**Kick-off: solar weeding robot**

Organic vegetable growers can't find enough hands for weeding. They need a solar-powered four-wheel robot that finds weeds by camera and removes them without chemicals, with a trained attendant in the field. We plan 25 a year.

**Work**
- Straddle a bed 700 mm wide with crop up to 200 mm tall.
- From one stop on level tilled soil, at ride height, pull rooted weeds anywhere in 450 x 250 mm, gripping 50 mm deep with 60 N of pull, one every 5 s. Tool payload 2 kg.
- Kill seedlings too small to grip, across 400 mm.
- Carry 10 kg of extra equipment on the deck.

**Ground**
- 4 km/h; drive and park on 8 degree slopes of loose soil.
- Take a 70 mm clod under one wheel without bottoming.
- Turn at the headland with the outer front wheel on a radius of 2.2 m or less.

**Energy**
- 48 V, to suit the growers' chargers.
- Four hours without sun at an average draw of 300 W; a full recharge from its own solar panels on a clear day (six hours' worth of full sun).
- The battery comes off as a unit of 10 kg at most.

**Transport**
- At most 1.6 m long, 1.6 m wide and 1.4 m high, lashed on a trailer.
- 105 kg, so that two people can lift one end.

**Safety and weather**
- An emergency stop on the machine. Drives and tools also stop by themselves when anyone comes within 3 m.
- Rain, dust and mud, 5 to 40 °C.

**Making it**
We assemble in house and have a general machine and sheet-metal shop. Regular suppliers cover castings, mouldings, weldments, extrusions, printed parts, heat treatment, coatings, circuit boards and catalogue automation parts.

The designer's answer:

## What the field asks of each wheel

I size for 120 kg of robot plus 12 kg of payload: 132 × 9.81 = 1,295 N, or 324 N a wheel on average. The battery sits at the back, so I estimate 355 N on each rear wheel.

- **Climbing 8 degrees**, with rolling resistance of 0.15: 1,295 × (0.14 + 0.15) = 375 N.
- **Sideways scrub** at a grip of 0.7: 227 N a wheel.
- **Lifting a weed:** about 2 kg of moving tool, 2 kg of payload and 60 N of pull make 99 N.

## Layout: a table on four legs

The tools need the free middle of the machine, so nothing may cross it low down.

| Choice | Alternative | Why it loses |
|---|---|---|
| Four sprung legs, each swinging alone | Rockers with a differential | Its cross link runs through the tool space |
| Front wheels steer | Skid steering | 0.7 × 1,295 × 0.925 / 2 = 420 N m of scrub tears up the bed |
| | All four steer | Two more drives; 2.2 m is met without them |
| Gantry | Jointed arm, 0.6 m reach | 99 × 0.6 = 59 N m at its shoulder; the gantry's pinions need less than 1 N m |
| Two 180 W panels | One | 180 × 6 × 0.8 = 0.86 kWh, less than the 1.2 kWh needed |
| Slotted profile, screwed | Welded frame | Needs a jig and machined rail seats, for 25 a year |

The deck is 860 x 836 mm, of 40 x 40 profile, with its top 812 mm up. Its cross beams are doubled and tied by joint plates. Two bearers below carry the gantry.

## Legs that keep the tyres down

The side frames lean out 6 degrees and hang on milled knees. Each carries two leg pivots 52 mm apart. The axle lies 436 mm along from its pivot; the shock acts at 174 mm. Less 62 N of wheel and fork, a rear shock carries 293 × 436 / 174 = 734 N, inside its 400 to 1,500 N. The leg swings 10 degrees up and 4 down, which moves the wheel 80 mm up and 30 mm down. The shock's own ends are the stops.

The knee is the tight spot. Full load with full scrub gives 355 × 0.20 + 249 × 0.75 = 258 N m at the rear. With a button screw the joint starts to open at about 240 N m (30 kN of screw preload × 8 mm, the profile's section modulus over its area), so a rear knee would gape for a moment in the hardest scrub. Each rear knee is therefore held to the deck by a cap screw of the same class on a hardened washer: its full head bears a quarter more, so the joint stays shut up to 1.25 × 240 = 300 N m. The washer lowers the pressure on the knee from 354 to 235 MPa. A pull test must show that the profile's thread, gripped over 20 mm, holds the 37.5 kN. The 258 N m are for level ground: climbing 8 degrees adds 1,295 × 0.14 / 0.925 / 2 = 98 N to each rear wheel per metre of height of the centre of gravity, and from about 0.6 m up that opens the joint. This height and the scatter of the preload must be worked out, and the knee's joint widened if it gapes.

## Driving, steering and holding

| Axis | Needed | Available |
|---|---|---|
| Wheel, 4 | 375 × 0.168 / 4 = 16 N m | 21 N m, 40 peak, 76 rpm |
| Steering, 2 | 324 × 0.7 × 0.04 = 9 N m | 10 N m, 30 peak |
| Bridge, with about 16 kg | 22 N on the slope | 65 N, 100 peak |
| Lift | 99 N | 110 N, 300 peak |

The steering's worm gear locks itself. Its stem runs in two taper roller bearings. At the wheel's peak, 238 N at the ground bends the 20 mm journal: 238 × 404 / 785 = 122 MPa. This reverses at a shoulder, so I take tempered steel for its fatigue strength.

Only the rear wheels have brakes: 160 mm discs, applied by springs. That saves brakes on the steered forks, but limits parking to an estimated 10 degrees on loose soil.

## Getting a weed out by its root

Bridge and tower run on size 15 profile rails with rack and pinion, 300 and 500 mm. The lift's 10 mm screw lead gives 500 mm/s at 3,000 rpm over 390 mm.

Three jaws close together on one grooved spool. Its 400 N gives 400 / 3 × 27 / 100 = 36 N at each spade. Open, the three tips show the soil 3 × (14 × 1.5 + 5.5 × 2.5) = 104 mm². The rated 110 N therefore presses with 1.1 MPa, the 300 N peak with 2.9 MPa. That isn't meant for baked ground; what a grower's tilled bed resists at 50 mm has to be measured. A stone between the jaws holds all three open, and the weed is tried again.

Seedlings get a 10 W diode beam from a head on the front beam, with 470 mm of slide and 20 degrees of tilt each way. A second gripper couldn't hold them.

## Pieces at 25 a year

No tooling pays at this volume, so shapes follow stock, laser, mill and powder bed.

| Pieces | Material | Process and what it asks |
|---|---|---|
| Deck, legs, gantry, roof bars | 6063-T6 profile | Sawn, some tapped or cross-drilled; square cuts |
| Joint, corner and tower plates, shock brackets, beam carriage and cradle, chain lug and shelf | 6061-T6 | Laser; small holes drilled or tapped |
| Pivot plates | 6061-T6 | Laser, then stepped and bored in one set-up |
| Knees, knuckles, leg tips, shock feet, crowns, caliper clamps, slider | 6061-T6 | Milled; inner corners to cutter radius |
| Fork legs | 6061-T6 bar | Turned, dropouts milled |
| Steering and bridge brackets, tower carriage, screw guard, chain trough, boxes | 5052-H32 | Laser, bent; holes clear of bends |
| Pivot shafts | 303 | Turned, all seats in one chucking |
| Steering stems | 42CrMo4 | Turned, tempered, ground |
| Torque plates | Wear steel 450 HB | Laser, slot milled |
| Jaws; tips | 304; 420 | Laser and ream; mill and harden |
| Tool arm; shock sleeves; spool | 6061-T6; 6061-T6; brass | Sawn tube; turned; turned |
| Feet, covers, box brackets, gripper shell | PA12 | Sintered; washers or metal spacers under the larger screws |
| Gaskets; jaw wiper | Foam; EPDM | Laser |
| Three board types | FR4 | Etched, reflowed |

Bought in: hub motors, shocks, worm gear motors, bearings, rails, racks, ball screw, steppers, panels, battery pack, enclosures, radars and safety controller.

## Power, cables and stopping

The 48 V, 1.4 kWh pack feeds the drives through an isolator and two contactors in series. The panels charge it through its own port, so it charges while switched off.

Wheel leads run down each leg's inner face with slack at pivot and fork. Tower, lift and beam slide have energy chains. The bridge's lead hangs in a loop ahead of the tower.

The stop button, five radars and the attendant's radio stop act on a two-channel controller. It cuts the drives and the beam, and the brakes close. Only the attendant can reset it.

## Building and servicing

1. Bolt up the deck and hang the bearers.
2. Set the right rail to a gauge. Fit the bridge, and tighten the left rail while it runs.
3. Fit tower, gripper and beam head.
4. Build forks, then legs, then each side frame round its two legs; push the sides onto the deck.
5. Mount boxes, battery and electronics, then posts and panels.
6. Lay the cables, test the stops, zero the steering, calibrate camera to tool.

The battery lifts off after four side screws and three plugs.

## Check against the brief

| Target | Verdict |
|---|---|
| 1.6 x 1.6 x 1.4 m | Met: 1,384 long, 1,395 wide (about 1,480 at full lock), 1,265 high |
| 105 kg | Missed: estimated at 120 kg, even with thin-glass panels and still without the beam's skirt. Would the buyer accept 120 − 8.6 = 111 kg plus the skirt, with the battery taken off before lifting? |
| 700 mm bed, 200 mm crop | Met but for the beam's skirt, which is still to be tested over the crop: about 860 mm between the wheels' cables, 850 at full lock; 242 mm under the parked gripper with all legs fully up |
| Weeds found by camera | Not shown: recognition, and the error from camera to gripper, whose jaws open to 52 mm, have to be tested |
| 450 x 250 mm, 50 mm deep | Reach met: 500 x 300, 67 mm at ride height; pressing the tips in to be tested |
| 60 N pull | To be tested; estimate 70 N |
| Tool payload 2 kg | Met: with the tool 4 × 9.81 = 39 N, of the lift's rated 110 N; 99 N during a pull, with 300 N at its peak |
| 5 s a weed | To be tested; moves take 1 + 2 × 0.78 + 2 × 0.3 = 3.2 s before ramps |
| Seedlings across 400 mm | Missed as yet: the slide covers 470 mm, but the beam may not fire without its skirt; kill to be tested |
| 10 kg on deck | To be tested: included in the wheel loads, and the rear knees stay shut at 258 of 300 N m on level ground, if the profile's thread passes its pull test; on slopes not shown yet |
| 4 km/h | Met: 76 × 60 × 2π × 0.168 / 1,000 = 4.8 |
| 8 degrees | Drive met at a rolling resistance of 0.15; softer soil and parking to be tested |
| 70 mm clod | Travel met, 80 mm upward; impact at speed to be tested |
| 2.2 m turn | Met: about 1.95 m with the inner wheel at 60 degrees |
| 48 V; 4 h | Met with a new pack: 1,400 / 300 = 4.7 h; at 80% of its capacity it gives 3.7 h, so it must be replaced at 1,200 / 1,400 = 86%. Its maker must confirm 1,200 Wh at 5 °C |
| Solar recharge | Met on paper: 360 × 6 × 0.8 = 1.7 kWh, for a pack of 1.4 kWh |
| Battery 10 kg | Met: about 8.6 kg |
| Lashing | To be tested: four eye bolts of 140 kg each, but their slot nuts and the knees share the load path |
| Emergency stop | Met: one button, on the battery |
| Stop at 3 m | To be tested: radars that reach 5 m, laid out for 4 m from the middle, so 4 − 0.98 = 3.0 m off the corners; the farthest point lies 4.6 m from its radar. A 4 m type, laid out for 3.5 m, would see only 3.5 − 0.7 = 2.8 m from the sides |
| Weather | To be tested: control lid's gasket, exposed axis motors, uncovered steering couplings. The heat in the sealed control box at 40 °C, with 25 W from the computer alone, is still to be worked out |
| 25 a year | Met: no dedicated tooling |

The beam stays a class 4 source in the open. Radars, shutter and warning lamp reduce the risk, but it may only run with the attendant present. That shields nobody's eyes, which is a miss: a lightproof skirt must enclose the beam down to the soil whenever it fires and lift clear of the crop for driving, with switches that drop the shutter when it lifts; how it closes round the crop and passes over it has to be tested. It must fold clear of the gripper; the warning lamp and the radar under the front beam move outside it, and the camera there takes its picture before it comes down. The model that follows doesn't have the skirt yet. The skirt, the tests of the radars and of the rear knees' thread, the knees' sum for slopes, and the buyer's answer on the weight hold up its release.

design.py (build123d, millimetres) builds the pieces and their assembly, and ends with product, the parts list, where each made piece names the folder of its shop programs. Its other words: bodies: what moves as one, the first standing still; joins: how the copies of a body hold; joints: a tree, each at 0 in the pose drawn; loops: pins that close a linkage; couples: gears, screws, belts and cables; rolls: how it runs on the floor; cables: drawn only; order: each copy with the way it comes from, and how far; show: about six seconds of the product at work; along: threaded on before the wire is fixed; digs: goes into the ground; carries: the load of its use; yearly: how many are made in a year; spec: the ratings, loads, sizes and flows of such a product; drives: what moves each axis; tools: tool points with their payload. Part 1 of 6:

FILE: design.py
"""Solar-powered weeding robot: four sprung legs with hub motors, front steering, a gantry with a gripper, and a beam head."""

import math
from collections import defaultdict, namedtuple
from contextlib import contextmanager
from functools import cache

from build123d import *

# x is to the robot's right and y forward. Heights on the deck count from its top face.

X, Y, Z = Vector(1, 0, 0), Vector(0, 1, 0), Vector(0, 0, 1)
CUT = Mode.SUBTRACT
BOTH = (-1, 1)


def sin(angle):
    return math.sin(math.radians(angle))


def cos(angle):
    return math.cos(math.radians(angle))


def turn(point, angle):
    return (point[0] * cos(angle) - point[1] * sin(angle), point[0] * sin(angle) + point[1] * cos(angle))


def grid(a, b):
    return [(i * a / 2, j * b / 2) for i in BOTH for j in BOTH]


def row(count, pitch):
    return [(k - (count - 1) / 2) * pitch for k in range(count)]


def span(size, middle=0):
    return (middle - size / 2, middle + size / 2)


def ring(count, radius, first=0):
    return [turn((radius, 0), first + 360 * k / count) for k in range(count)]


# ---- Standard sizes
PITCH = {3: 0.5, 4: 0.7, 5: 0.8, 6: 1, 8: 1.25, 10: 1.5, 12: 1.75}
CORE = {3: 2.5, 4: 3.3, 5: 4.2, 6: 5, 8: 6.8, 10: 8.5}
CLEAR = {3: 3.4, 4: 4.5, 5: 5.5, 6: 6.6, 8: 9, 10: 11}
BIG, SMALL = 40, 20  # slotted profiles, slot 8 and slot 5
HALF = BIG / 2
# opening, lip, room's width, room's upright depth, floor's width, depth, bore, corner radius
GROOVE = {BIG: (8.2, 4.5, 20, 8.8, 11.2, 13.2, 6.8, 4), SMALL: (5.2, 1.8, 11.2, 3.3, 5.2, 6.3, 4.2, 1.5)}
LIP_W, LIP_WALL = 14, 1.8  # the big profile is a light one: beside the nut's seat its wall is thin
VOID, VOID_AT = 6.1, 14.5  # square corner hollows, which take the spring pins
# length, width, thickness, upright side, neck, rib
SLOT_NUT = {BIG: (22, 13.5, 6.4, 4, 7.8, 1.2), SMALL: (11.5, 8, 3.7, 2.4, 4.8, 0.8)}
HAMMER_NUT = (19, 7.8, 5, 2.5, 2.2)  # across the slot, width, thickness, bevel, neck; for guides and plastic feet
END_THREAD = {5: 20, 8: 20, 10: 25}
DOWEL, DOWEL_L = 6, 16
PIN, PIN_L, PIN_WALL, PIN_CHAMFER, PIN_SLOT = 6, 30, 0.75, 1.3, 0.72  # ISO 13337: they give to the tolerance of the extruded hollows
PIN_IN, PIN_HOLE = 10, 12.5
PLATE = 6
LEAD_IN = 0.5
EDGE_BREAK = 0.3  # brushed by hand, on open edges of pieces that are too long for the tumbler
WASHERS = {"Large washer M3": (3.2, 9, 0.8), "Large washer M5": (5.3, 15, 1), "Washer M6": (6.4, 12, 1.6), "Washer M8": (8.4, 16, 1.6), "Thick washer M8": (8.4, 21, 4), "Small washer M10": (10.5, 18, 1.6)}
WASHER_SINK = 13
SPACER, SPACER_HOLE = (5.3, 10, 10), 10.2  # takes a screw's preload through a plastic wall
BUFFERS = {"Buffer 20x8": (20, 16.8, 8), "Buffer 12x6": (12, 10.1, 6)}  # base, tip, height
GLAND_PITCH, GLAND_PLAY = 1.5, 0.2
Gland = namedtuple("Gland", "name across hexagon dome high bore nut nut_across nut_high")
GLANDS = {12: Gland("Gland M12", 15, 3.5, 16.7, 22, 6.6, "Gland nut M12", 17, 3), 16: Gland("Gland", 19, 3.5, 21, 25, 9.2, "Gland nut", 19, 2.8),
          20: Gland("Gland M20", 25, 6.5, 24, 27, 11.2, "Gland nut M20", 26, 6)}
TWIN_BORES, TRIPLE_BORES, SMALL_BORE = ring(2, 2.5), ring(3, 3.2), 4.2
GLAND_THREAD = 8
GROMMET, GROMMET_LIP, GROMMET_BARB = (24, 30, 35), 2.2, (0.8, 4)  # bore, hole in the sheet, flange; the barb's catch and length
EYE_BOLT = (20, 36, 13)  # DIN 580 M8: the ring's bore and the collar, the ring, the thread

# ---- Deck
BEAM_L, BEAM_Y = 780, 398
UPPER_Z, LOWER_Z, BEARER_Z = -HALF, -3 * HALF, -5 * HALF
RAIL_X = BEAM_L / 2 + HALF
RAIL_L = 2 * BEAM_Y - BIG
BEARER_X, BEARER_L = 330, 2 * BEAM_Y + BIG
JOINT_L, JOINT_PITCH = 190, 52
JOINT_HOLES = [(x, z) for x in row(4, JOINT_PITCH) for z in (-HALF, HALF)]
BEAM_HOLES = (-180, -125, 80, 135)
KNEE_ARM, KNEE_ANGLE, KNEE_WALL, KNEE_SINK, KNEE_SCREW = 35, 45, 8, 18.5, 10
TOP_X = 521
DIAGONAL = TOP_X - BEAM_L / 2 - KNEE_ARM
OUTRIGGER_L = DIAGONAL / cos(KNEE_ANGLE) - 2 * KNEE_ARM
TOP_L = 2 * (BEAM_Y - DIAGONAL - KNEE_ARM)

# ---- Side frames: places are (along, up) from the middle between the two leg pivots
CAMBER = 6
TOP_W = 253
PIVOT_V, BOSS_R, BOSS_T = 26, 27, 14
NECK, CROTCH = 44, 84
WINDOW, WINDOW_AT = (27, 32), (18.5, 52)
STRUT_FROM, STRUT_ANGLE, STRUT_L = (48, 72), 32, 212
ARM_W, PIVOT_ARM, CORNER_ARM = 19, 92, 102
PIVOT_BOLTS, CORNER_BOLTS, BRACKET_BOLT = (24, 68), (122, 160), 198
TOP_BOLTS, TOP_BRACKET_BOLT = (126, 161, 196), 223
CORNER_V = (102, 172, 240)
NOTCH = (9, 14)
BRACKET_T, BRACKET_V, BRACKET_W = 15, (205, 316), (164, 216)
SHOCK_TOP = (298, 193)
BEARING = (17, 40, 12)  # 6203-2RS
INNER_RING, SEAT_SHOULDER = 24.4, 35
SHAFT_L, SHAFT_PRESS = 67.6, 0.04
BEARING_SEAT = BEARING[1] - 0.02  # N7
TIES = [(0, -18), (0, 18)]

# ---- Legs: places count along the leg from its pivot
LEG_SLOPE, LEG_RANGE = 12, (-4, 10)
LEG_FROM, LEG_L, FORK_AT = 48, 320, 415
ROOT_BOLTS, TIP_BOLTS = (60, 102), (296, 350)
CHEEK, CHEEK_GAP, CHEEK_R = HALF + PLATE, BIG + 0.1, 6.5  # the gap is milled to the measured width of the lot of profile
EYE_W, KNUCKLE_STEP, KNUCKLE_SLOT, KNUCKLE_L = 38, 30, 41, 120
TIP_FROM, TIP_SLOT, TIP_R = 278, 375, 11
FOOT_AT, FOOT_L, FOOT_W, FOOT_EYE, FOOT_BOLTS = 185, 72, 34, 20, (-26, 26)
SHOCK_EYE_W, SHOCK_EYE_R, SHOCK_NECK, SHOCK_CAN, SHOCK_ROD, SHOCK_BODY = 22, 11, 18, 44, 27, 132
SHOCK_HEAD, SHOCK_PISTON = 70, (38, 10)
SENSOR_AT = 322
LEG_TIES, BUNDLE, TIE = (145, 255), (9, 17), (4.8, 1.3)  # the bundle's height and half width

# ---- Forks: heights count along the fork's axis from where it crosses the leg's
RAKE = 7
FORK_TILT = LEG_SLOPE + RAKE
HEAD_Y, HEAD_Z, HEAD_HEEL = 30, (-22, 32), -36
TAPER, TAPER_CUP, TAPER_R, TAPER_SEATS, TAPER_WEB = (20, 42, 15), 12, 0.6, (1.5, 20), 36  # 32004 X
TAPER_SEAT = TAPER[1] - SHAFT_PRESS
SEAL = (25, 42, 7)
REAR_FOOT, REAR_STEP = 26, (-2, -6)
CROWN_TOP, CROWN_T, CROWN_W, CROWN_HUB = -30, 20, 32, 58
CROWN_BOLTS, PILOT, SPOT_FACE = grid(24, 24), 10, (11, 1)
FORK_X, FORK_D, FORK_SOCKET, SOCKET_D = 90, 24, 16, 23
AXLE_DROP, DROPOUT_T, DROPOUT, AXLE_FLAT, AXLE_D = 250, 10, (-16, 28), 10, 12
FORK_L = AXLE_DROP + CROWN_TOP - CROWN_T + FORK_SOCKET - DROPOUT[0]
STEM_FLANGE, STEM_THREAD, STEM_PITCH, STEM_TOP, STEM_END = (48, 6), (36, 49), 1, 76, 12
COUPLING, HUB_L, HUB_SCREW, TENON = (30, 52, 104), 21, 12, (8, 4)
COUPLING_SCREWS = (COUPLING[1] + HUB_SCREW, COUPLING[2] - HUB_SCREW)
KEY, KEY_L, KEY_DEEP, KEY_ROOM = 4, 20, 2.5, 1.8  # DIN 6885 A
KEY_FLOOR = STEM_END / 2 - KEY_DEEP
STEM_NUT, DUST_RING_T = (32, 6), 0.3  # KM4
TORQUE_T, TORQUE_ARM, TORQUE_SLOT, TORQUE_BORE = 4, 16, (AXLE_D + 0.3, AXLE_FLAT + 0.04, 2), 5.05
GEAR_Z, GEAR_Y, GEAR_W, GEAR_H, WORM_MOTOR = 117, (-44, 26), 50, 40, (42, 68)
GEAR_BOLTS = [(x, y) for x in (-18, 18) for y in (-34, 6)]
HEAD_BOLTS = [(x, z) for x in (-19, 19) for z in (-8, 18)]
STEER_T, STEER_RANGE, MOTOR_TIES = 8, 60, (22, 52)
FORK_TIES, HUB_LEAD = (-130, -180), 7
HUB_LEAD_AT = (FORK_D + HUB_LEAD) / 2 + 0.1
FORK_TIE_WRAP = math.degrees(math.acos(1 - FORK_D / HUB_LEAD_AT))
STOP_PIN, CROWN_PINS, STOP_PIN_OUT = (0, -29), [(-28, -7.5), (28, -7.5)], 7  # they meet at 63 degrees
STEER_FOLD = (Plane.XZ.offset(-HEAD_Y - STEER_T), (-CHEEK, CHEEK), (HEAD_Z[0] + 2, GEAR_Z), STEER_T, {90: HEAD_Y + STEER_T - GEAR_Y[0]})

# ---- Wheels: 13 x 5.00-6 tyres on hub motors
TYRE_R, TYRE_HALF, TREAD_R, LUG, LUGS = 168, 56, 90, 9, 20
RIM_R, RIM_HALF, RIM_LIP = 76, 40, 87
COVER_Z, COVER_SCREWS = 38, ring(6, 62, 15)
DISC_D, DISC_T, DISC_Z, DISC_BOLTS = 160, 2, 64, ring(6, 22)  # six-bolt disc mount, PCD 44
DISC_WAVES = 24
CALIPER_Z, CALIPER_BOLTS = 54, [(26, -24), (26, 24)]
PAD_Y, BRAKE_WIRE, BRAKE_ADJUSTER, BRAKE_PINCH = 56, (27, 88), 48, -18
ACTUATOR, ACTUATOR_LUGS = (110, 34, 34), (-65, 65)
CLAMP_HALF, CLAMP_R, CLAMP_BACK, CLAMP_L, CLAMP_SLIT = 14, 17, 35, 62, 2

# ---- Roof
POST_X, POST_TOP, BRACE_Z = 322, 388, 266
SHOE, SHOE_BOLTS = (123, 32, 26), (-55, -95)
POST_L = POST_TOP - SHOE[2]
GUSSET = {"Gusset": (38, 20), "Small gusset": (28, 17)}  # leg, hole from the corner
GUSSET_T = 3
PANEL, PANEL_Y, PANEL_LIP, CAP = (1320, 690, 30), 347, 28, 32
PANEL_BOLTS = grid(2 * POST_X, 660)
ROOF_RAIL_L = 2 * PANEL_Y + PANEL[1]
ROOF_HOLES = [e * PANEL_Y + y for e in BOTH for _, y in PANEL_BOLTS[:2]]
PANEL_BOX = (POST_X + 90, 0)
LAMINATE_Z, BED = (24.5, 27), 1  # a light panel: 1.6 of glass (3.6 kg) on 0.9 of cells and films (1.3 kg), drawn as one
DOME, DOME_X = (52, 16), 575

# ---- Guides, racks and motors of the tool axes
GUIDE, GUIDE_PITCH, GUIDE_SINK = 15, 60, 5.3  # profile rail 15
BLOCK, BLOCK_BOLTS, BLOCK_THREAD, BLOCK_AT = (61.4, 34, 28), grid(26, 26), 5, 45
GUIDES = {"Short guide": 454, "Bridge guide": 653, "Beam guide": 534, "Lift guide": 469}
STOP, STOP_GAP, STOP_BUFFER, STOP_SCREWS = (36, 24, 27), 8.2, 17, row(2, 16)
MODULE, TEETH, RACK, RACK_LINE, RACK_PITCH, RACK_GRIP = 1.5, 16, 17, 8.5, 100, 10
RACKS = {"Short rack": 340, "Long rack": 540}
PINION_R = MODULE * TEETH / 2
MESH = RACK_LINE + PINION_R
PINION_HUB, PINION_FACE, PINION_SCREW = 6, (15, 30), 10
STEPPER, STEPPER_BOLTS, STEPPER_PILOT, STEPPER_SHAFT = (56.4, 80), grid(47.14, 47.14), 38.1, (8, 30)  # NEMA 23
BRAKED_L = 105
SHEET = 4
MOTOR_OFF = PINION_FACE[1] + 2  # from a motor's face to its rack's seat
NEMA17, NEMA17_BOLTS, NEMA17_PILOT = 42.3, grid(31, 31), 22

# ---- Bridge and tower: places count from the middle of the bridge
BRIDGE_L, BRIDGE_Y, GUIDE_Y, BRIDGE_TRAVEL = 744, 25, 63, 150
BRIDGE_Z = BEARER_Z + HALF + BLOCK[2] + SHEET + HALF
BRIDGE_BOLTS, BRIDGE_NECK = (298, 358), (309, 34)  # inboard of the guide blocks the bracket is narrow, to pass the beam head's motor
DRIVE_X, DRIVE_Z = BEARER_X - HALF - MOTOR_OFF, BEARER_Z - MESH - BRIDGE_Z
BRIDGE_FOLD = (Plane((0, 0, -HALF), x_dir=X, z_dir=-Z), (DRIVE_X, BRIDGE_L / 2), (-70, 70), SHEET, {180: 32 - HALF - DRIVE_Z})
TOWER_X, TOWER_TRAVEL = -213, 250
WEB_Y = -HALF - BLOCK[2] - SHEET
SHELF_Z = HALF + MOTOR_OFF
TOWER_FOLD = (Plane((0, WEB_Y, 0), x_dir=X, z_dir=Y), (-68, 68), (-SHELF_Z, 100), SHEET, {270: 67 - WEB_Y})
WEB_BOLTS = (27, -45, -85)
COLUMN_Y, COLUMN_Z = WEB_Y - HALF, (-232, 276)
SLIDER_Y, SLIDER_Z, LIFT = COLUMN_Y - HALF - BLOCK[2], 235, 390
SLIDER_W, SLIDER_WEB, SLIDER_TOP, SLIDER_FOOT = 44, 8, 268, (178, 210)
ARM_Y, ARM_D, ARM_WALL, ARM_TOP, ARM_PIN, ARM_SCREWS = -140, 20, 3, 226, 194, (184, 204)
ARM_PLUG, ARM_PLUG_SQUEEZE, ARM_LEAD, ARM_LEAD_OFF = (3, 8), 0.8, 4, -4.8  # the lead in the arm passes beside the cross bolts
SCREW_Y, SCREW_D, SCREW_LEAD = -176, 12, 10
BALL_NUT, NUT_BOLTS = (24, 40, 10), [turn((16, 0), a) for a in (55, 125, 235, 305)]
FIXED_BOLTS, FLOAT_BOLTS = grid(30, 30), [(-16, 0), (16, 0)]
TOWER_BACK = -200
BELT_C, BELT_ANGLE, PULLEY_D, PULLEY_Z = 82.5, 138, 18.3, COLUMN_Z[1] + PLATE + 3  # HTD 3M, 20 teeth, belt 225
LIFT_MOTOR = (BELT_C * cos(BELT_ANGLE), SCREW_Y + BELT_C * sin(BELT_ANGLE))
BELT_SET = 2  # the lift motor shifts by this much in its holes, to tension the belt
TOWER_FRONT, TOWER_HALF, TOP_REACH = WEB_Y + 2, 26, (-88, -95)
COVER_H, COVER_WALL, COVER_BOLTS = 27, 2.5, [(-76, -188), (14, -112)]
BUSH = (22, 25, 33, 11.5)  # bore, outside, flange, length. The rail alone guides the lift: the bush, with 1 mm of play all round, only catches the raised arm on a bump
TOOL_BOX, TOOL_BOX_Z = (55, 40, 90), 210
DISTRIBUTOR, DISTRIBUTOR_LUGS, DISTRIBUTOR_X, DISTRIBUTOR_Z = (60, 32, 24), (-38, 38), 60, 110
LIFT_GUIDE_Z = SLIDER_Z - LIFT / 2
TOP_BUFFERS, FOOT_BUFFERS = [(k * 12, SLIDER_Y - SLIDER_WEB / 2) for k in BOTH], [(k * 16, 0) for k in BOTH]

# ---- Gripper: heights count from the jaws' pivots
GRIP_Z, GRIP_R, GRIP_BASE, GRIP_TOP, GRIP_SOCKET, GRIP_PIN, GRIP_SLIT = -346, 50, (12, 18), 70, 99, 90, 1.5
ARM_L = ARM_TOP - GRIP_Z - GRIP_TOP
JAW_R, JAW_NOSE, JAW_T, JAW_L, JAW_SWING, JAW_PIN, NOSE_D = 35, 27, 8, 115, 13, 6, 6
JAW_HUB, JAW_BORE, JAW_OPEN, SHANK, SHANK_END = 12, 8, 52, (-5, 7), (-20, -46)  # the tip lies under a step in the shank, and down to its end
TIP_DEEP, TIP_RIB, TIP_ROOT, TIP_PAD, TIP_POINT, SPADE = 7, 2.5, 0.5, 10, 0.8, (14, 17, 1.5)
TIP_FACE, TIP_H, PAD_BOLTS = JAW_OPEN / 2 - JAW_R, JAW_L + SHANK_END[0], (-26.5, -39.5)
TIP_GROOVE, TIP_GROOVES = (2, 0.4), (8, 12, 16, 20)
GRIP_STROKE = JAW_NOSE * sin(JAW_SWING)
SPOOL, SPOOL_THREAD, GRIP_ROD = (22, 9, 12), 6, 10
GRIP_MOTOR_L, GRIP_MOTOR_TURN = 45, -15
GRIP_MOTOR_BOLTS = [turn(STEPPER_BOLTS[k], GRIP_MOTOR_TURN) for k in (0, 2, 3)]
HEAD_SCREWS, CUP_BOSS, CUP_GRIP = ring(3, GRIP_R - 5, 60), 10, 3
CUP_FLOOR, CUP_WALL, WIPER_T, WIPER_SQUEEZE = -8, 2, 1, 0.2

# ---- Beam head: places count from the middle of its guide, on the front beam's inner face
BEAM_X, BEAM_GUIDE_X, BEAM_TRAVEL, BEAM_TILT = -70, -5, 235, 20
CARRIAGE_Y, CARRIAGE_TOP = -BLOCK[2] - SHEET, 18
BEAM_MOTOR = (-36, LOWER_Z - UPPER_Z - MESH)
SERVO_X, SERVO, SERVO_AXIS = -1, (34, 28.5, 46.5), (-59, -15)
SERVO_BOLTS = [(y, z + 12) for y, z in grid(20, 34)]
HORN_T, HORN_BOLTS, LASER, LASER_Z, LASER_BOLTS = 3, (-7, 7), (32, 85), -15, (-30, -60)
LENS, SPLITTER, SPLITTER_AT, SPLITTER_BOLTS = 28, (20, 36, 12), (-61, 50), (-12, 12)

# ---- Energy chains: each is fixed at the middle of its stroke, and is half the stroke, the bend and a spare long
LINK_H, LINK_RAILS, CHAIN_SPARE = 16, 12, 10
CHAIN_END, CHAIN_END_FLOOR, CHAIN_END_BOLTS = (30, 40), 4, [(-20, -8), (-20, 8)]
LIFT_BEND, SLIDE_BEND, CHAIN_SPACER = 38, 40, (3.2, 6, 20)  # two spacers lift the tower's chain end over the shelf
LUG_X, LUG_Y, LUG_Z, LUG_SPACER = -29, (-188, -137), (176, 218), (4.3, 8, 7)
LUG_BOLTS, CHAIN_Y, LIFT_CHAIN_Z = [(-143, z) for z in ARM_SCREWS], -168, 215
CHAIN_X = LUG_X - SHEET - 2 * LIFT_BEND - LINK_H
CHAIN_Z, CHAIN_ARM, CHAIN_BOLTS = (-22, 180), (70, 124), (82, 112)
TOWER_CHAIN, TROUGH_X, TROUGH_BOLTS = (62, 46), (25, 330), (110, 290)
TOWER_CHAIN_Z = SHELF_Z + CHAIN_SPACER[2]
TROUGH_Z = TOWER_CHAIN_Z - 2 * SLIDE_BEND
BEAM_CHAIN_Y, CHAIN_SHELF_X, SHELF_BOLTS = 357, (-35, 250), (-20, 85, 190)
RISER_TOP = SHEET + 2 * SLIDE_BEND - UPPER_Z

# ---- Boxes
SKIN = 1.5
GUARD_FOLD = (Plane((0, TOWER_BACK - SKIN, 0), x_dir=X, z_dir=Y), (-TOWER_HALF - SKIN, TOWER_HALF + SKIN), (-COLUMN_Z[1] - PLATE, PLATE - COLUMN_Z[0]), SKIN, {0: 50, 180: 50})
GUARD_BOLTS, GUARD_THREAD = (-6, 6), 8
TROUGH_FOLD = (Plane((0, 0, TROUGH_Z - SKIN)), TROUGH_X, (HALF, TOWER_CHAIN[1] + CHAIN_END[1] / 2 + 2), SKIN, {270: SKIN - TROUGH_Z + 12})
BATTERY, BATTERY_Y = (300, 114, 174), -447
BATTERY_FOLD = (Plane((0, BATTERY_Y, 0), x_dir=X, z_dir=Y), (-BATTERY[0] / 2, BATTERY[0] / 2), (-BATTERY[2], 0), SKIN, dict.fromkeys((0, 90, 180, 270), BATTERY[1]))
PACK, PACK_NOTCH, PACK_HANDLE, PACK_THREAD = (270, 158), (16, 44), (110, 56, 36), 14.5
PACK_BOSSES, PACK_BOLTS = [(y - BEAM_Y, 22) for y in (-28, 28)], [(x, z + BATTERY[2] / 2 - 5) for x, z in grid(240, 116)]
BATTERY_ENTRY = (-385, 105)
HOLDER, HOLDER_BOLTS = (55, 80, 34), (21, 44)
POWER_PLUG, POWER_LEADS, CHARGING_PLUG = (24, 13, 44), (-5.5, 5.5), (18, 11, 40)
STOP_BOX, STOP_AT, STOP_BOLTS, STOP_GASKET = (90, 36, 36), (15, -390), [(-20, -25), (20, 25)], (2, 1.4)  # the foam, free and squeezed
CONTROL, CONTROL_TOP, CONTROL_Y = (300, 80, 156), -41, HALF - BEAM_Y
CONTROL_FOLD = (Plane((0, CONTROL_Y, 0), x_dir=X, z_dir=Y), (-CONTROL[0] / 2, CONTROL[0] / 2), (-CONTROL_TOP, CONTROL[2] - CONTROL_TOP), SKIN, dict.fromkeys((0, 90, 180, 270), CONTROL[1]))
GASKET_T, LID_GAP, LID_OVER, LID_FLANGE = 4, 2.7, 4.5, 22  # the rim squeezes the foam by a third; the long flanges hold the lid straight to 0.1, and the upper one sheds rain
LID_Y = CONTROL_Y + CONTROL[1] + LID_GAP + SKIN
LID_FOLD = (Plane.XZ.offset(-LID_Y), span(CONTROL[0] + 2 * SKIN), (CONTROL_TOP - CONTROL[2] - LID_OVER, CONTROL_TOP + LID_OVER), SKIN, dict.fromkeys((0, 90, 180, 270), LID_FLANGE))
LID_BOLTS, CONTROL_BOLTS = [(LID_Y - 14, z) for z in (-62, -176)], (-120, 120)
CONTROL_GLAND_Y, CONTROL_GLANDS, FLOOR_GLANDS = CONTROL_Y + 38, [(16, -70), (16, -98), (20, -132), (20, -168)], [(16, 122), (16, -30), (12, -100)]
DRAIN_X = 45
POWER_BOARD, POWER_AT, POWER_HOLES, STANDOFF = (110, 80), (-78, -120), grid(102, 72), 10
PORT_Y = POWER_BOARD[1] / 2 - 6
POWER_PORTS = {"24 V in": (39, PORT_Y), "Left bus": (20, PORT_Y), "Right bus": (-5, PORT_Y), "Gantry": (-30, PORT_Y),
               "Safety controller": (36, -PORT_Y), "12 V in": (19, -PORT_Y), "Computer": (-2, -PORT_Y), "48 V": (-30, -PORT_Y)}
POWER_PLUGS = {"Key": (-39, -9), "12 V enable": (-39, 3)}
COMPUTER, COMPUTER_AT, COMPUTER_BOLTS = (90, 80, 42), (28, -142), grid(74, 64)
CONTACTOR, CONTACTORS_AT, CONTACTOR_BOLTS, CONTACTOR_STUDS = (60, 36, 26), [(108, -166), (108, -122)], [(-22, 0), (22, 0)], (-14, 14)
RELAY, RELAY_AT, RELAY_BOLTS, RELAY_POLES = (44, 18, 28), (110, -89), [(-16, 0), (16, 0)], row(3, 15)
FUSES, FUSES_AT, FUSES_BOLTS, FUSE_WAYS = (90, 24, 16), (36, -87), [(-38, 0), (38, 0)], row(4, 15)
MINUS, MINUS_AT, MINUS_BOLTS, MINUS_WAYS = (84, 14, 12), (-90, -181), [(-36, 0), (36, 0)], row(7, 11)
BOARD_T = 1.6
JUNCTION, JUNCTION_LID, JUNCTION_WALL = (55, 200, 80), 12, 2.5
JUNCTION_POSTS = [(y, z + JUNCTION[2] / 2) for y, z in grid(184, 64)]
JUNCTION_EARS, EAR_DEEP = [(0, z) for z in span(JUNCTION[2] - 11, JUNCTION[2] / 2)], 9
ENTRY_X, ENTRY_BOSS, PLUG_Y, BUS_Y = 24, 7, 38, 68
ENTRIES = [(20, -BUS_Y), (20, -PLUG_Y), (16, 0), (20, PLUG_Y), (20, BUS_Y)]  # thread and place: one jacket goes through each
NODE_BOARD, NODE_HOLES, NODE_AT, BOSS_X = (78, 56), grid(70, 48), (43, 42), 7.5
MOUNTS = {"Box bracket": ((12, 24), 0, -25), "Tilted box bracket": ((9, 7), 19, -42)}  # the box's back bottom edge, its lean, the foot's inner edge
MOUNT_EAR = 111
BOX_Y = (-200, 120)
CHARGER, CHARGER_Y, CHARGER_LUGS = (45, 260, 210), -68, (-90, 90)
CONVERTER, CONVERTER_Y, CONVERTER_LUGS, CONVERTER_OFF = (70, 110, 48), -285, (-65, 65), 15
ROUTER, ROUTER_X, ROUTER_LUGS, AERIALS = (80, 60, 32), -230, (-50, 50), (4, 26)
CAMERA, CAMERA_LUGS, CAMERA_Y, HOOD, HOOD_EARS = (36, 36, 32), (-28, 28), 324, (48, 62, 52), (-41, 41)
KEY_X, ISOLATOR_X, SWITCH_LUG = -155, 120, 32
SAFETY, SAFETY_X, SAFETY_LUGS = (90, 36, 40), 240, (-55, 55)
STOP_SOCKET, STOP_THREAD, STOP_PLUG_L = (25, SAFETY[1] / 2, SAFETY[2] / 2), (12, 1, 7), 40  # M12 A
RADAR, RADAR_LUGS, RADAR_X = (56, 36, 28), (-38, 38), 100
RADAR_Y, RADAR_AT, RADAR_AIM, RADAR_DIP, RADAR_BOLTS = 472, (54, 0, 2), 45, 35, (-12, 12)  # under the roof
LAMP, LAMP_X = (36, 36, 14), -100


def on_strut(along, off=0):
    a, b = turn((along, off), STRUT_ANGLE)
    return (STRUT_FROM[0] + a, STRUT_FROM[1] + b)


def shock_foot(swing=0):
    a, b = turn((FOOT_AT, HALF + FOOT_EYE), swing - LEG_SLOPE)
    return (PIVOT_V + a, b)


SHOCK_L, SHOCK_LONG, SHOCK_SHORT = (math.dist(SHOCK_TOP, shock_foot(a)) for a in (0, *LEG_RANGE))
AXLE_BELOW = TOP_W + FORK_AT * sin(LEG_SLOPE) + AXLE_DROP * cos(RAKE)
DECK_Z = (AXLE_BELOW + TYRE_R - TREAD_R) * cos(CAMBER) + TREAD_R - LOWER_Z


# ======== Features that the pieces are built from


def block(x, y, z, mode=Mode.ADD, r=0, along=Axis.Z):
    """A box between the given limits, its edges along one axis rounded."""
    box = Solid.make_box(abs(x[1] - x[0]), abs(y[1] - y[0]), abs(z[1] - z[0]), Plane((min(x), min(y), min(z))))
    add(box.fillet(r, box.edges().filter_by(along)) if r else box, mode=mode)


def rod(d, starts, way, length, mode=Mode.ADD):
    with Locations(*[Plane(Vector(p), z_dir=way) for p in starts]):
        Cylinder(d / 2, length, align=(Align.CENTER, Align.CENTER, Align.MIN), mode=mode)


def holes(d, starts, way, length):
    rod(d, starts, way, length, CUT)


def tapped(d, starts, way, depth):
    """Blind threads, with the tap drill three pitches deeper."""
    holes(d, starts, way, depth)
    holes(CORE[d], starts, way, depth + 3 * PITCH[d])


def seat(d, starts, way, depth):
    """A bore with a lead-in chamfer."""
    holes(d, starts, way, depth)
    with Locations(*[Plane(Vector(p), z_dir=way) for p in starts]):
        Cone(d / 2 + LEAD_IN, d / 2, LEAD_IN, align=(Align.CENTER, Align.CENTER, Align.MIN), mode=CUT)


def outline(*corners):
    """A sketch through the corners; a third number rounds that corner."""
    with BuildSketch() as sketch:
        Polygon(*[c[:2] for c in corners], align=None)
        for x, y, r in (c for c in corners if len(c) == 3):
            fillet(sketch.vertices().sort_by_distance((x, y, 0))[0], r)
    return sketch.sketch


def mirrored(*corners):
    return [*corners, *[(-c[0], *c[1:]) for c in corners[::-1]]]


def slab(sketch, plane, limits, mode=Mode.ADD):
    extrude(plane.offset(limits[0]) * sketch, amount=limits[1] - limits[0], dir=plane.z_dir, mode=mode)


def turned(*corners, mode=Mode.ADD):
    """Revolves (radius, height) corners about z."""
    revolve(Plane.XZ * outline(*corners), Axis.Z, mode=mode)


def hexagon(across, limits, mode=Mode.ADD):
    slab(outline(*ring(6, across / 2 / cos(30))), Plane.XY, limits, mode)


def at_z(points, z):
    return [(x, y, z) for x, y in points]


def at_x(points, x):
    return [(x, y, z) for y, z in points]


def at_y(points, y):
    return [(x, y, z) for x, z in points]


def bend_radius(t):
    """The inner one."""
    return t if t < 6 else 1.5 * t


def flat_limits(fold):
    """The part of a folded sheet's base that stays flat."""
    _, x, y, t, flanges = fold
    outer = bend_radius(t) + t
    return (x[0] + outer * (180 in flanges), x[1] - outer * (0 in flanges)), (y[0] + outer * (270 in flanges), y[1] - outer * (90 in flanges))


def flange_plane(fold, side):
    """Where a bend begins: x points out over the edge, z is the base's normal. Also half the edge's length."""
    (x0, x1), (y0, y1) = flat_limits(fold)
    middle = {0: (x1, (y0 + y1) / 2), 90: ((x0 + x1) / 2, y1), 180: (x0, (y0 + y1) / 2), 270: ((x0 + x1) / 2, y0)}[side]
    return Pos(*middle) * Rot(0, 0, side), (x1 - x0 if side % 180 else y1 - y0) / 2


@cache
def bend_section(t):
    r = bend_radius(t)
    with BuildSketch() as bend:
        with Locations((0, r + t)):
            Circle(r + t)
            Circle(r, mode=CUT)
        Rectangle(r + t, r + t, align=(Align.MIN, Align.MIN), mode=Mode.INTERSECT)
    return bend.sketch


def folded(fold):
    """A sheet with flanges bent up square; where four meet, the corners close to a 0.3 gap."""
    plane, _, _, t, flanges = fold
    r = bend_radius(t)
    with BuildPart() as sheet:
        block(*flat_limits(fold), (0, t))
        for side, high in flanges.items():
            at, half = flange_plane(fold, side)
            slab(bend_section(t), Plane(at * Plane.XZ.location), (-half, half))
            with Locations(at):
                block((r, r + t), span(2 * half + (2 * r - 0.6) * (len(flanges) == 4)), (r + t, high))
    return plane.location * sheet.part


def break_cut_edges(sheet):
    """Along both sides of a thin sheet's rim."""
    rim = [f for f in sheet.faces().filter_by(GeomType.PLANE) if 2 * f.area / f.outer_wire().length < SKIN]
    chamfer([e for f in rim for e in f.edges() if e.length > 4 * SKIN], EDGE_BREAK)


# ======== Slotted profiles, along z from 0


def profile_corners(size):
    opening, lip, room, upright, floor, deep, _, r = GROOVE[size]
    h = size / 2
    back = [(h - lip, -LIP_W / 2), (h - LIP_WALL, -LIP_W / 2), (h - LIP_WALL, -room / 2)] if size == BIG else [(h - lip, -room / 2)]
    side = [(h, -opening / 2), (h - lip, -opening / 2), *back, (h - upright, -room / 2), (h - deep, -floor / 2)]
    side = [*side, *[(a, -b) for a, b in side[::-1]], (h, h, r)]
    return [(*turn(c, a), *c[2:]) for a in (0, 90, 180, 270) for c in side]


@cache
def profile_section(size):
    with BuildSketch() as section:
        add(outline(*profile_corners(size)))
        Circle(GROOVE[size][6] / 2, mode=CUT)
        if size == BIG:
            with GridLocations(2 * VOID_AT, 2 * VOID_AT, 2, 2):
                Rectangle(VOID, VOID, mode=CUT)
    return section.sketch


def profile(size, length, ends, thread, cross, cross_d):
    with BuildPart() as bar:
        slab(profile_section(size), Plane.XY, (0, length))
        for end in ends:
            tapped(thread, [(0, 0, end * length)], -Z if end else Z, END_THREAD[thread])
        if cross:
            holes(cross_d, [(0, size / 2, z) for z in cross], -Y, size)
    return bar.part


def open_ended(name):
    """A profile whose sawn ends lie open to the hand."""
    with BuildPart() as bar:
        add(profile(*PROFILES[name]))
        chamfer([e for end in bar.faces().filter_by(Plane.XY) for e in end.edges()], EDGE_BREAK)
    return bar.part


COLUMN_L = COLUMN_Z[1] - COLUMN_Z[0]
BRACE_L = 2 * POST_X - SMALL
Profile = namedtuple("Profile", "size length ends thread cross cross_d", defaults=((), None, (), None))  # tapped ends, and holes across it
PROFILES = {
    "Cross beam": Profile(BIG, BEAM_L, (0, 1), 8),
    "Lower beam": Profile(BIG, BEAM_L, (0, 1), KNEE_SCREW, [x + BEAM_L / 2 for x in BEAM_HOLES], CLEAR[5]),
    "Side rail": Profile(BIG, RAIL_L, (0, 1), 8),
    "Top rail": Profile(BIG, TOP_L, (0, 1), KNEE_SCREW),
    "Outrigger": Profile(BIG, OUTRIGGER_L, (0, 1), KNEE_SCREW),
    "Bearer": Profile(BIG, BEARER_L, cross=(HALF, BEARER_L - HALF), cross_d=CLEAR[8]),
    "Strut": Profile(BIG, STRUT_L),
    "Leg beam": Profile(BIG, LEG_L),
    "Bridge": Profile(BIG, BRIDGE_L),
    "Column": Profile(BIG, COLUMN_L, (0, 1), 8),
    "Post": Profile(SMALL, POST_L, (0,), 5),
    "Brace": Profile(SMALL, BRACE_L),
    "Roof rail": Profile(SMALL, ROOF_RAIL_L, cross=[y + ROOF_RAIL_L / 2 for y in ROOF_HOLES], cross_d=CLEAR[5]),
}


@cache
def make_cross_beam():
    return profile(*PROFILES["Cross beam"])


@cache
def make_lower_beam():
    return profile(*PROFILES["Lower beam"])


@cache
def make_side_rail():
    return profile(*PROFILES["Side rail"])


@cache
def make_top_rail():
    return profile(*PROFILES["Top rail"])


@cache
def make_outrigger():
    return profile(*PROFILES["Outrigger"])


@cache
def make_bearer():
    return open_ended("Bearer")


@cache
def make_strut():
    return profile(*PROFILES["Strut"])


@cache
def make_leg_beam():
    return profile(*PROFILES["Leg beam"])


@cache
def make_bridge():
    return profile(*PROFILES["Bridge"])


@cache
def make_column():
    return profile(*PROFILES["Column"])


@cache
def make_post():
    return profile(*PROFILES["Post"])


@cache
def make_brace():
    return profile(*PROFILES["Brace"])


@cache
def make_roof_rail():
    return open_ended("Roof rail")


# ======== Deck


@cache
def make_joint_plate():
    with BuildPart() as plate:
        block(span(JOINT_L), span(2 * BIG), (0, PLATE), r=3)
        holes(CLEAR[8], at_z(JOINT_HOLES, 0), Z, PLATE)
    return plate.part


def knee_faces():
    """The knee's two end faces, z pointing out of each."""
    return [Plane(Vector(*turn((KNEE_ARM, 0), a)), x_dir=Z, z_dir=Vector(*turn((1, 0), a))) for a in (180, KNEE_ANGLE)]


def pin_pair(twist=0, quarter=0):
    return [turn((k * VOID_AT, k * VOID_AT), twist + quarter) for k in BOTH]


# Spring pins keep the profiles from turning; the side knee holds the top rail at the camber, either hand
KNEE_PINS = {"Deck knee": (pin_pair(), pin_pair()), "Side knee": (pin_pair(), pin_pair(CAMBER) + pin_pair(-CAMBER, 90))}


def knee_outline():
    mitre = HALF * sin(KNEE_ANGLE / 2) / cos(KNEE_ANGLE / 2)
    return outline((-KNEE_ARM, -HALF), (mitre, -HALF, 10), turn((KNEE_ARM, -HALF), KNEE_ANGLE), turn((KNEE_ARM, HALF), KNEE_ANGLE), (-mitre, HALF, 10), (-KNEE_ARM, HALF))


def knee(name):
    with BuildPart() as part:
        slab(knee_outline(), Plane.XY, span(BIG))
        for face, pins in zip(knee_faces(), KNEE_PINS[name]):
            holes(CLEAR[KNEE_SCREW], [face.origin], -face.z_dir, KNEE_WALL)
            holes(KNEE_SINK, [face.offset(-KNEE_WALL).origin], -face.z_dir, 2 * KNEE_ARM)
            holes(PIN, [face.from_local_coords(p) for p in pins], -face.z_dir, PIN_HOLE)
    return part.part


@cache
def make_deck_knee():
    return knee("Deck knee")


@cache
def make_side_knee():
    return knee("Side knee")


@cache
def make_corner_cube():
    with BuildPart() as cube:
        block(span(BIG), span(BIG), span(BIG), r=3)
        for way in (X, Y):
            holes(22, [way * HALF], -way, BIG - PLATE)
            holes(CLEAR[8], [way * HALF], -way, BIG)
    return cube.part


# ======== Side frames


def notched_end(along, way):
    """The end of an arm that lies on a strut, from its lower edge to its upper one."""
    deep, wide = NOTCH
    return [(*on_strut(along, -ARM_W), 2), on_strut(along, -wide / 2), (*on_strut(along + way * deep, -wide / 2), 3), (*on_strut(along + way * deep, wide / 2), 3), on_strut(along, wide / 2), (*on_strut(along, ARM_W), 2)]


def strut_edge(off, v=None, w=None):
    """Where an edge of the strut's arm crosses a given v or w."""
    start = on_strut(0, off)
    return on_strut((v - start[0]) / cos(STRUT_ANGLE) if w is None else (w - start[1]) / sin(STRUT_ANGLE), off)


CORNER_HOLES = [*[on_strut(t) for t in CORNER_BOLTS], *[(v, TOP_W) for v in TOP_BOLTS]]
BRACKET_HOLES = [on_strut(BRACKET_BOLT), (TOP_BRACKET_BOLT, TOP_W)]
PIVOT_HOLES = [(k * on_strut(t)[0], on_strut(t)[1]) for k in BOTH for t in PIVOT_BOLTS]
PIVOTS = [(k * PIVOT_V, 0) for k in BOTH]


@cache
def make_corner_plate():
    inner, upright, outer = CORNER_V
    top, under, deep, wide = TOP_W + ARM_W, TOP_W - ARM_W, *NOTCH
    with BuildPart() as plate:
        slab(outline(*notched_end(CORNER_ARM, 1), (*strut_edge(ARM_W, v=upright), 6), (upright, under, 6), (inner, under, 2), (inner, TOP_W - wide / 2), (inner + deep, TOP_W - wide / 2, 3),
                     (inner + deep, TOP_W + wide / 2, 3), (inner, TOP_W + wide / 2), (inner, top, 2), (outer, top, 3), (*strut_edge(-ARM_W, v=outer), 3)), Plane.XY, (0, PLATE))
        holes(CLEAR[8], at_z(CORNER_HOLES + BRACKET_HOLES, 0), Z, PLATE)
    return plate.part


def shock_plate(thick):
    (v0, v1), (w0, w1), top = BRACKET_V, BRACKET_W, TOP_W + ARM_W
    with BuildPart() as bracket:
        slab(outline((v0, w0, 4), (v1, w0, 4), (v1, w1, 4), (CORNER_V[2], w1, 14), (CORNER_V[2], top, 4), (v0, top, 4)), Plane.XY, (0, thick))
        holes(CLEAR[8], at_z(BRACKET_HOLES, 0), Z, thick)
        holes(8.1, at_z([SHOCK_TOP], 0), Z, thick)
    return bracket.part


@cache
def make_shock_bracket():
    return shock_plate(BRACKET_T)


@cache
def make_inner_shock_bracket():
    return shock_plate(PLATE)


@cache
def boss_outline():
    with BuildSketch() as boss:
        SlotCenterToCenter(2 * PIVOT_V, 2 * BOSS_R)
    return boss.sketch


@cache
def pivot_outline():
    with BuildSketch() as plate:
        add(outline(*mirrored((NECK, 0), (*strut_edge(-ARM_W, v=NECK), 12), (*on_strut(PIVOT_ARM, -ARM_W), 3), (*on_strut(PIVOT_ARM, ARM_W), 3), (*strut_edge(ARM_W, w=CROTCH), 14))))
        add(boss_outline())
        fillet([v for v in plate.vertices() if abs(abs(v.X) - NECK) < 0.01 and 0 < v.Y < BOSS_R], 9)
    return plate.sketch


def pivot_windows():
    return [outline(*[(k * WINDOW_AT[0] + i * WINDOW[0] / 2, WINDOW_AT[1] + j * WINDOW[1] / 2, 6) for i, j in ((-1, -1), (1, -1), (1, 1), (-1, 1))]) for k in BOTH]


@cache
def make_pivot_plate():
    with BuildPart() as plate:
        slab(pivot_outline(), Plane.XY, (0, PLATE))
        slab(boss_outline(), Plane.XY, (PLATE, BOSS_T))
        for window in pivot_windows():
            slab(window, Plane.XY, (0, PLATE), CUT)
        seat(BEARING_SEAT, at_z(PIVOTS, BOSS_T), -Z, BEARING[2])
        holes(SEAT_SHOULDER, at_z(PIVOTS, 0), Z, BOSS_T)
        holes(CLEAR[8], at_z(PIVOT_HOLES, 0), Z, PLATE)
        holes(CLEAR[5], at_z(TIES, 0), Z, BOSS_T)
    return plate.part


@cache
def make_tie_spacer():
    with BuildPart() as spacer:
        hexagon(8, (0, BIG))
        holes(5, [(0, 0, 0)], Z, BIG)
    return spacer.part


# ======== Legs: y runs out along the leg, x across it


def shaft_profile():
    r, end, middle = BEARING[0] / 2, SHAFT_L / 2, EYE_W / 2 - 1
    half = [(r - LEAD_IN, end), (r, end - LEAD_IN), (r, middle + 1), (r + SHAFT_PRESS / 2, middle)]
    return [*half, *[(a, -b) for a, b in half[::-1]]]


SHAFT_THREAD = 19


@cache
def make_pivot_shaft():
    with BuildPart() as shaft:
        turned((0, SHAFT_L / 2), *shaft_profile(), (0, -SHAFT_L / 2))
        for k in BOTH:
            tapped(8, [(0, 0, k * SHAFT_L / 2)], -k * Z, SHAFT_THREAD)
    return shaft.part


@cache
def knuckle_outline():
    with BuildSketch() as side:
        add(outline((0, -HALF), (KNUCKLE_L, -HALF, 3), (KNUCKLE_L, HALF, 3), (0, HALF)))
        Circle(HALF)
    return side.sketch


@cache
def make_knuckle():
    with BuildPart() as knuckle:
        slab(knuckle_outline(), Plane.YZ, (-CHEEK, CHEEK))
        for k in BOTH:
            block((k * EYE_W / 2, k * CHEEK), (-HALF, KNUCKLE_STEP), span(BIG), CUT)
            seat(BEARING[0], [(k * EYE_W / 2, 0, 0)], -k * X, EYE_W / 2)
        block(span(CHEEK_GAP), (KNUCKLE_SLOT, KNUCKLE_L + HALF), span(BIG), CUT, r=CHEEK_R)
        holes(CLEAR[8], [(CHEEK, t, 0) for t in ROOT_BOLTS], -X, 2 * CHEEK)
    return knuckle.part


FORK = Plane(Rot(FORK_TILT, 0, 0))  # the fork's frame in a leg tip's


def on_fork(y, z, *r):
    return (*turn((y, z), FORK_TILT), *r)


def tip_outline(*corners):
    return outline((TIP_FROM - FORK_AT, HALF, 3), (TIP_FROM - FORK_AT, -HALF, 3), (TIP_SLOT - FORK_AT, -HALF, TIP_R), *corners)


def front_tip_outline():
    low, high = HEAD_Z
    return tip_outline(on_fork(HEAD_HEEL, low, 2), on_fork(HEAD_Y, low, 2), on_fork(HEAD_Y, high, 2), on_fork((HALF - high * cos(FORK_TILT)) / sin(FORK_TILT), high, TIP_R))


def rear_tip_outline():
    y, z = REAR_STEP
    return tip_outline(on_fork(-REAR_FOOT, CROWN_TOP, 2), on_fork(REAR_FOOT + 1, CROWN_TOP), on_fork(REAR_FOOT + 1, z), on_fork(y, z, TIP_R), on_fork(y, (HALF - y * sin(FORK_TILT)) / cos(FORK_TILT), 2))


def tip_cheeks():
    block(span(CHEEK_GAP), (TIP_FROM - FORK_AT - HALF, TIP_SLOT - FORK_AT), span(2 * BIG), CUT, r=CHEEK_R)
    holes(CLEAR[8], [(CHEEK, t - FORK_AT, 0) for t in TIP_BOLTS], -X, 2 * CHEEK)


HEAD_THREAD, FOOT_THREAD, PILOT_DEEP, STOP_PIN_HOLE = 12, 13, 16, 12


@cache
def make_front_tip():
    with BuildPart() as tip:
        slab(front_tip_outline(), Plane.YZ, (-CHEEK, CHEEK))
        tip_cheeks()
        with Locations(FORK):
            seat(TAPER_SEAT, [(0, 0, HEAD_Z[0])], Z, TAPER_SEATS[0] - HEAD_Z[0])
            seat(TAPER_SEAT, [(0, 0, HEAD_Z[1])], -Z, HEAD_Z[1] - TAPER_SEATS[1])
            holes(TAPER_WEB, [(0, 0, HEAD_Z[0])], Z, HEAD_Z[1] - HEAD_Z[0])
            tapped(6, at_y(HEAD_BOLTS, HEAD_Y), -Y, HEAD_THREAD)
            holes(DOWEL, at_z([STOP_PIN], HEAD_Z[0]), Z, STOP_PIN_HOLE)
    return tip.part


@cache
def rear_foot_corners():
    """What comes off the foot to leave it half round."""
    with BuildSketch() as corners:
        Rectangle(3 * REAR_FOOT, 2 * REAR_FOOT, align=(Align.CENTER, Align.MIN))
        Circle(REAR_FOOT, mode=CUT)
    return corners.sketch

@cache
def make_rear_tip():
    with BuildPart() as tip:
        slab(rear_tip_outline(), Plane.YZ, (-CHEEK, CHEEK))
        tip_cheeks()
        slab(rear_foot_corners(), FORK, (CROWN_TOP, REAR_STEP[0]), CUT)
        with Locations(FORK):
            tapped(6, at_z(CROWN_BOLTS, CROWN_TOP), Z, FOOT_THREAD)
            holes(PILOT, [(0, 0, CROWN_TOP)], Z, PILOT_DEEP)
    return tip.part


def foot_outline():
    return outline((-FOOT_L / 2, 0), (FOOT_L / 2, 0), (FOOT_L / 2, PLATE + 2, 3), (0, FOOT_EYE + 14, 12), (-FOOT_L / 2, PLATE + 2, 3))


FOOT_GAP = SHOCK_EYE_W + 0.2
SLEEVE_GAP = SHOCK_EYE_W + 1  # the foot locates the shock; the upper eye floats by more than the side frame's plates and profiles scatter
SLEEVE = (8.2, 14, CHEEK - SLEEVE_GAP / 2)


@cache
def make_shock_foot():
    with BuildPart() as foot:
        slab(foot_outline(), Plane.YZ, span(FOOT_W))
        block(span(FOOT_GAP), span(FOOT_L), (PLATE, 2 * FOOT_EYE), CUT)
        holes(8.1, [(FOOT_W / 2, 0, FOOT_EYE)], -X, FOOT_W)
        holes(CLEAR[8], [(0, y, 0) for y in FOOT_BOLTS], Z, PLATE)
    return foot.part


def shock_eye(way):
    rod(2 * SHOCK_EYE_R, [(-SHOCK_EYE_W / 2, 0, 0)], X, SHOCK_EYE_W)
    block(span(16), span(18), (0, way * SHOCK_NECK))
    holes(8.1, [(-SHOCK_EYE_W / 2, 0, 0)], X, SHOCK_EYE_W)


@cache
def make_shock_can():
    r, rod_r, room = SHOCK_CAN / 2, SHOCK_ROD / 2 + 0.05, SHOCK_PISTON[0] / 2 + 0.1
    lip = SHOCK_HEAD + SHOCK_LONG - SHOCK_SHORT + SHOCK_PISTON[1]
    with BuildPart() as can:
        turned((0, -SHOCK_NECK), (r - 3, -SHOCK_NECK, 4), (r - 3, -34), (r, -37), (r, -104), (r + 1, -105), (r + 1, -114), (r - 1, -116), (r - 1, 4 - SHOCK_BODY), (r - 5, -SHOCK_BODY),
               (rod_r, -SHOCK_BODY), (rod_r, -lip), (room, -lip), (room, -SHOCK_HEAD), (0, -SHOCK_HEAD))
        rod(9, [(0, 0, -26)], Y, r + 9)  # air valve
        shock_eye(-1)
    return can.part


@cache
def make_shock_rod():
    top, (piston, thick) = SHOCK_SHORT - SHOCK_HEAD, SHOCK_PISTON
    with BuildPart() as plunger:
        turned((0, SHOCK_NECK), (SHOCK_ROD / 2, SHOCK_NECK, 3), (SHOCK_ROD / 2, top - thick), (piston / 2, top - thick), (piston / 2, top), (0, top))
        shock_eye(1)
    return plunger.part


def tube(bore, outside, length):
    with BuildPart() as part:
        rod(outside, [(0, 0, 0)], Z, length)
        holes(bore, [(0, 0, 0)], Z, length)
    return part.part


@cache
def make_shock_ring():
    return tube(SHOCK_ROD, SHOCK_ROD + 6, 4)


@cache
def make_shock_sleeve():
    return tube(*SLEEVE)


@cache
def make_cable_tie():
    """Round a leg's profile and the cables on its inner face."""
    (high, half), (wide, thick), r = BUNDLE, TIE, GROOVE[BIG][7]
    inside = outline((HALF, -HALF, r), (HALF, HALF, r), (-HALF, HALF, r), (-HALF - high, half, r), (-HALF - high, -half, r), (-HALF, -HALF, r))
    with BuildSketch() as band:
        add(inside)
        offset(amount=thick)
        add(inside, mode=CUT)
    with BuildPart() as tie:
        slab(band.sketch, Plane.XZ, span(wide))
        block((-HALF - high - thick / 2, -HALF - high - 5.6), span(8), span(8))
    return tie.part


# ======== Forks and steering: z is the fork's axis


@cache
def crown_outline():
    with BuildSketch() as plan:
        SlotCenterToCenter(2 * FORK_X, CROWN_W)
        Circle(CROWN_HUB / 2)
        fillet([v for v in plan.vertices() if abs(v.X) < CROWN_HUB / 2 and abs(abs(v.Y) - CROWN_W / 2) < 0.01], 12)
    return plan.sketch


FORK_LEGS = [(k * FORK_X, 0) for k in BOTH]
CLAMP_BORE = FORK_D + 0.05


@cache
def make_crown():
    with BuildPart() as crown:
        slab(crown_outline(), Plane.XY, (-CROWN_T, 0))
        seat(SOCKET_D, at_z(FORK_LEGS, -CROWN_T), Z, FORK_SOCKET)
        holes(CLEAR[8], at_z(FORK_LEGS, 0), -Z, CROWN_T)
        holes(CLEAR[6], at_z(CROWN_BOLTS, 0), -Z, CROWN_T)
        holes(SPOT_FACE[0], at_z(CROWN_BOLTS, -CROWN_T), Z, SPOT_FACE[1])
        holes(PILOT, [(0, 0, 0)], -Z, CROWN_T)
        holes(DOWEL, at_z(CROWN_PINS, 0), -Z, CROWN_T)
    return crown.part


AXLE_SLOT, AXLE_SLOT_R, FORK_THREAD = AXLE_FLAT + 0.3, 3.2, 24
FORK_TOP = DROPOUT[0] + FORK_L


def spigot_profile():
    """The fork leg's upper end, which is pressed into the crown."""
    r, shoulder = (SOCKET_D + SHAFT_PRESS) / 2, FORK_TOP - FORK_SOCKET - LEAD_IN
    return [(r - LEAD_IN, FORK_TOP), (r, FORK_TOP - LEAD_IN), (r, shoulder + LEAD_IN), (FORK_D / 2, shoulder - LEAD_IN)]


@cache
def make_fork_leg():
    """The axle lies at the origin."""
    with BuildPart() as leg:
        turned((0, FORK_TOP), *spigot_profile(), (FORK_D / 2, DROPOUT[0]), (0, DROPOUT[0]))
        for k in BOTH:
            block((k * DROPOUT_T / 2, k * FORK_D), span(FORK_D), DROPOUT, CUT)
        block(span(FORK_D), span(AXLE_SLOT), (2 * DROPOUT[0], AXLE_D / 2), CUT, r=AXLE_SLOT_R, along=Axis.X)
        tapped(8, [(0, 0, FORK_TOP)], -Z, FORK_THREAD)
        holes(5, [(DROPOUT_T / 2, 0, TORQUE_ARM)], -X, DROPOUT_T)
    return leg.part


@cache
def torque_slot():
    with BuildSketch() as slot:
        RectangleRounded(*TORQUE_SLOT)
    return slot.sketch


@cache
def make_torque_plate():
    """Takes the hub motor's torque from the axle's flats to a screw. It bears after 0.5 degrees, the dropout's slot only after 2.7."""
    with BuildPart() as plate:
        with BuildSketch():
            Circle(FORK_D / 2 - 1)
            SlotCenterPoint((TORQUE_ARM / 2, 0), (TORQUE_ARM, 0), 13)
            add(torque_slot(), mode=CUT)
        extrude(amount=TORQUE_T)
        holes(TORQUE_BORE, [(TORQUE_ARM, 0, 0)], Z, TORQUE_T)
    return plate.part


STEM_PILOT, STEM_SHOULDER = 6, TAPER_SEATS[0] - TAPER[2]


def stem_profile():
    """From the top of the stem down to the rim of its flange. The hub motor's peak bends the journal with 122 MPa."""
    end, flange, r, track = STEM_THREAD[1], CROWN_TOP + STEM_FLANGE[1], TAPER[0] / 2, SEAL[0] / 2
    return [(STEM_END / 2 - LEAD_IN, STEM_TOP), (STEM_END / 2, STEM_TOP - LEAD_IN), (STEM_END / 2, end, 1), (r - 1, end), (r, end - 1), (r, STEM_SHOULDER, TAPER_R),
            (track - LEAD_IN, STEM_SHOULDER), (track, STEM_SHOULDER - 1), (track, flange, 1), (STEM_FLANGE[0] / 2, flange), (STEM_FLANGE[0] / 2, CROWN_TOP)]


STEM_SPIGOT = [(PILOT / 2 - 0.02, CROWN_TOP), (PILOT / 2 - 0.02, CROWN_TOP - STEM_PILOT + LEAD_IN), (PILOT / 2 - 0.02 - LEAD_IN, CROWN_TOP - STEM_PILOT)]
STEM_RELIEF = (TAPER[0] - 1.6 * STEM_PITCH, STEM_THREAD[0] - 3, STEM_THREAD[0])


@cache
def key_outline():
    with BuildSketch() as key:
        SlotOverall(KEY_L, KEY)
    return key.sketch


def key_on_shaft(z, mode=Mode.ADD):
    slab(key_outline(), Plane((KEY_FLOOR, 0, z), x_dir=Z, z_dir=X), (0, KEY), mode)


@cache
def make_stem_key():
    with BuildPart() as key:
        extrude(key_outline(), amount=KEY)
        chamfer(key.faces().sort_by(Axis.Z)[0].edges() + key.faces().sort_by(Axis.Z)[-1].edges(), 0.2)
    return key.part


@cache
def make_dust_ring():
    """Lies on the upper cone, with its rim on the cup."""
    r, low = TAPER[1] / 2 - 0.2, TAPER_CUP + 0.05 - TAPER[2]
    with BuildPart() as dust_ring:
        turned((TAPER[0] / 2, 0), (r - DUST_RING_T, 0), (r - DUST_RING_T, low), (r, low), (r, DUST_RING_T), (TAPER[0] / 2, DUST_RING_T))
    return dust_ring.part


@cache
def make_stem():
    with BuildPart() as stem:
        turned((0, STEM_TOP), *stem_profile(), *STEM_SPIGOT, (0, CROWN_TOP - STEM_PILOT))
        d, low, high = STEM_RELIEF
        turned((d / 2, low), (TAPER[0], low), (TAPER[0], high), (d / 2, high), mode=CUT)
        key_on_shaft(COUPLING_SCREWS[0], CUT)
        holes(6, at_z(CROWN_BOLTS, CROWN_TOP), Z, STEM_FLANGE[1])
    return stem.part


@cache
def make_steering_bracket():
    """The worm gear's peak of 30 N m twists it by 0.6 degrees, and moves the shaft by 0.4 of the coupling's 1 mm."""
    with BuildPart() as bracket:
        add(folded(STEER_FOLD))
        holes(CLEAR[6], at_y(HEAD_BOLTS, HEAD_Y), Y, STEER_T)
        holes(CLEAR[5], at_z(GEAR_BOLTS, GEAR_Z), -Z, STEER_T)
        holes(20, [(0, 0, GEAR_Z)], -Z, STEER_T)
    return bracket.part


@cache
def make_steering_gearbox():
    with BuildPart() as box:
        block(span(GEAR_W), GEAR_Y, (GEAR_Z, GEAR_Z + GEAR_H), r=5)
        rod(19.8, [(0, 0, GEAR_Z)], -Z, 3)
        rod(38, [(0, 0, GEAR_Z + GEAR_H)], Z, 6)  # absolute encoder on the output
        holes(STEM_END + 0.1, [(0, 0, GEAR_Z - 3)], Z, GEAR_H)
        holes(5, at_z(GEAR_BOLTS, GEAR_Z), Z, 10)
    return box.part
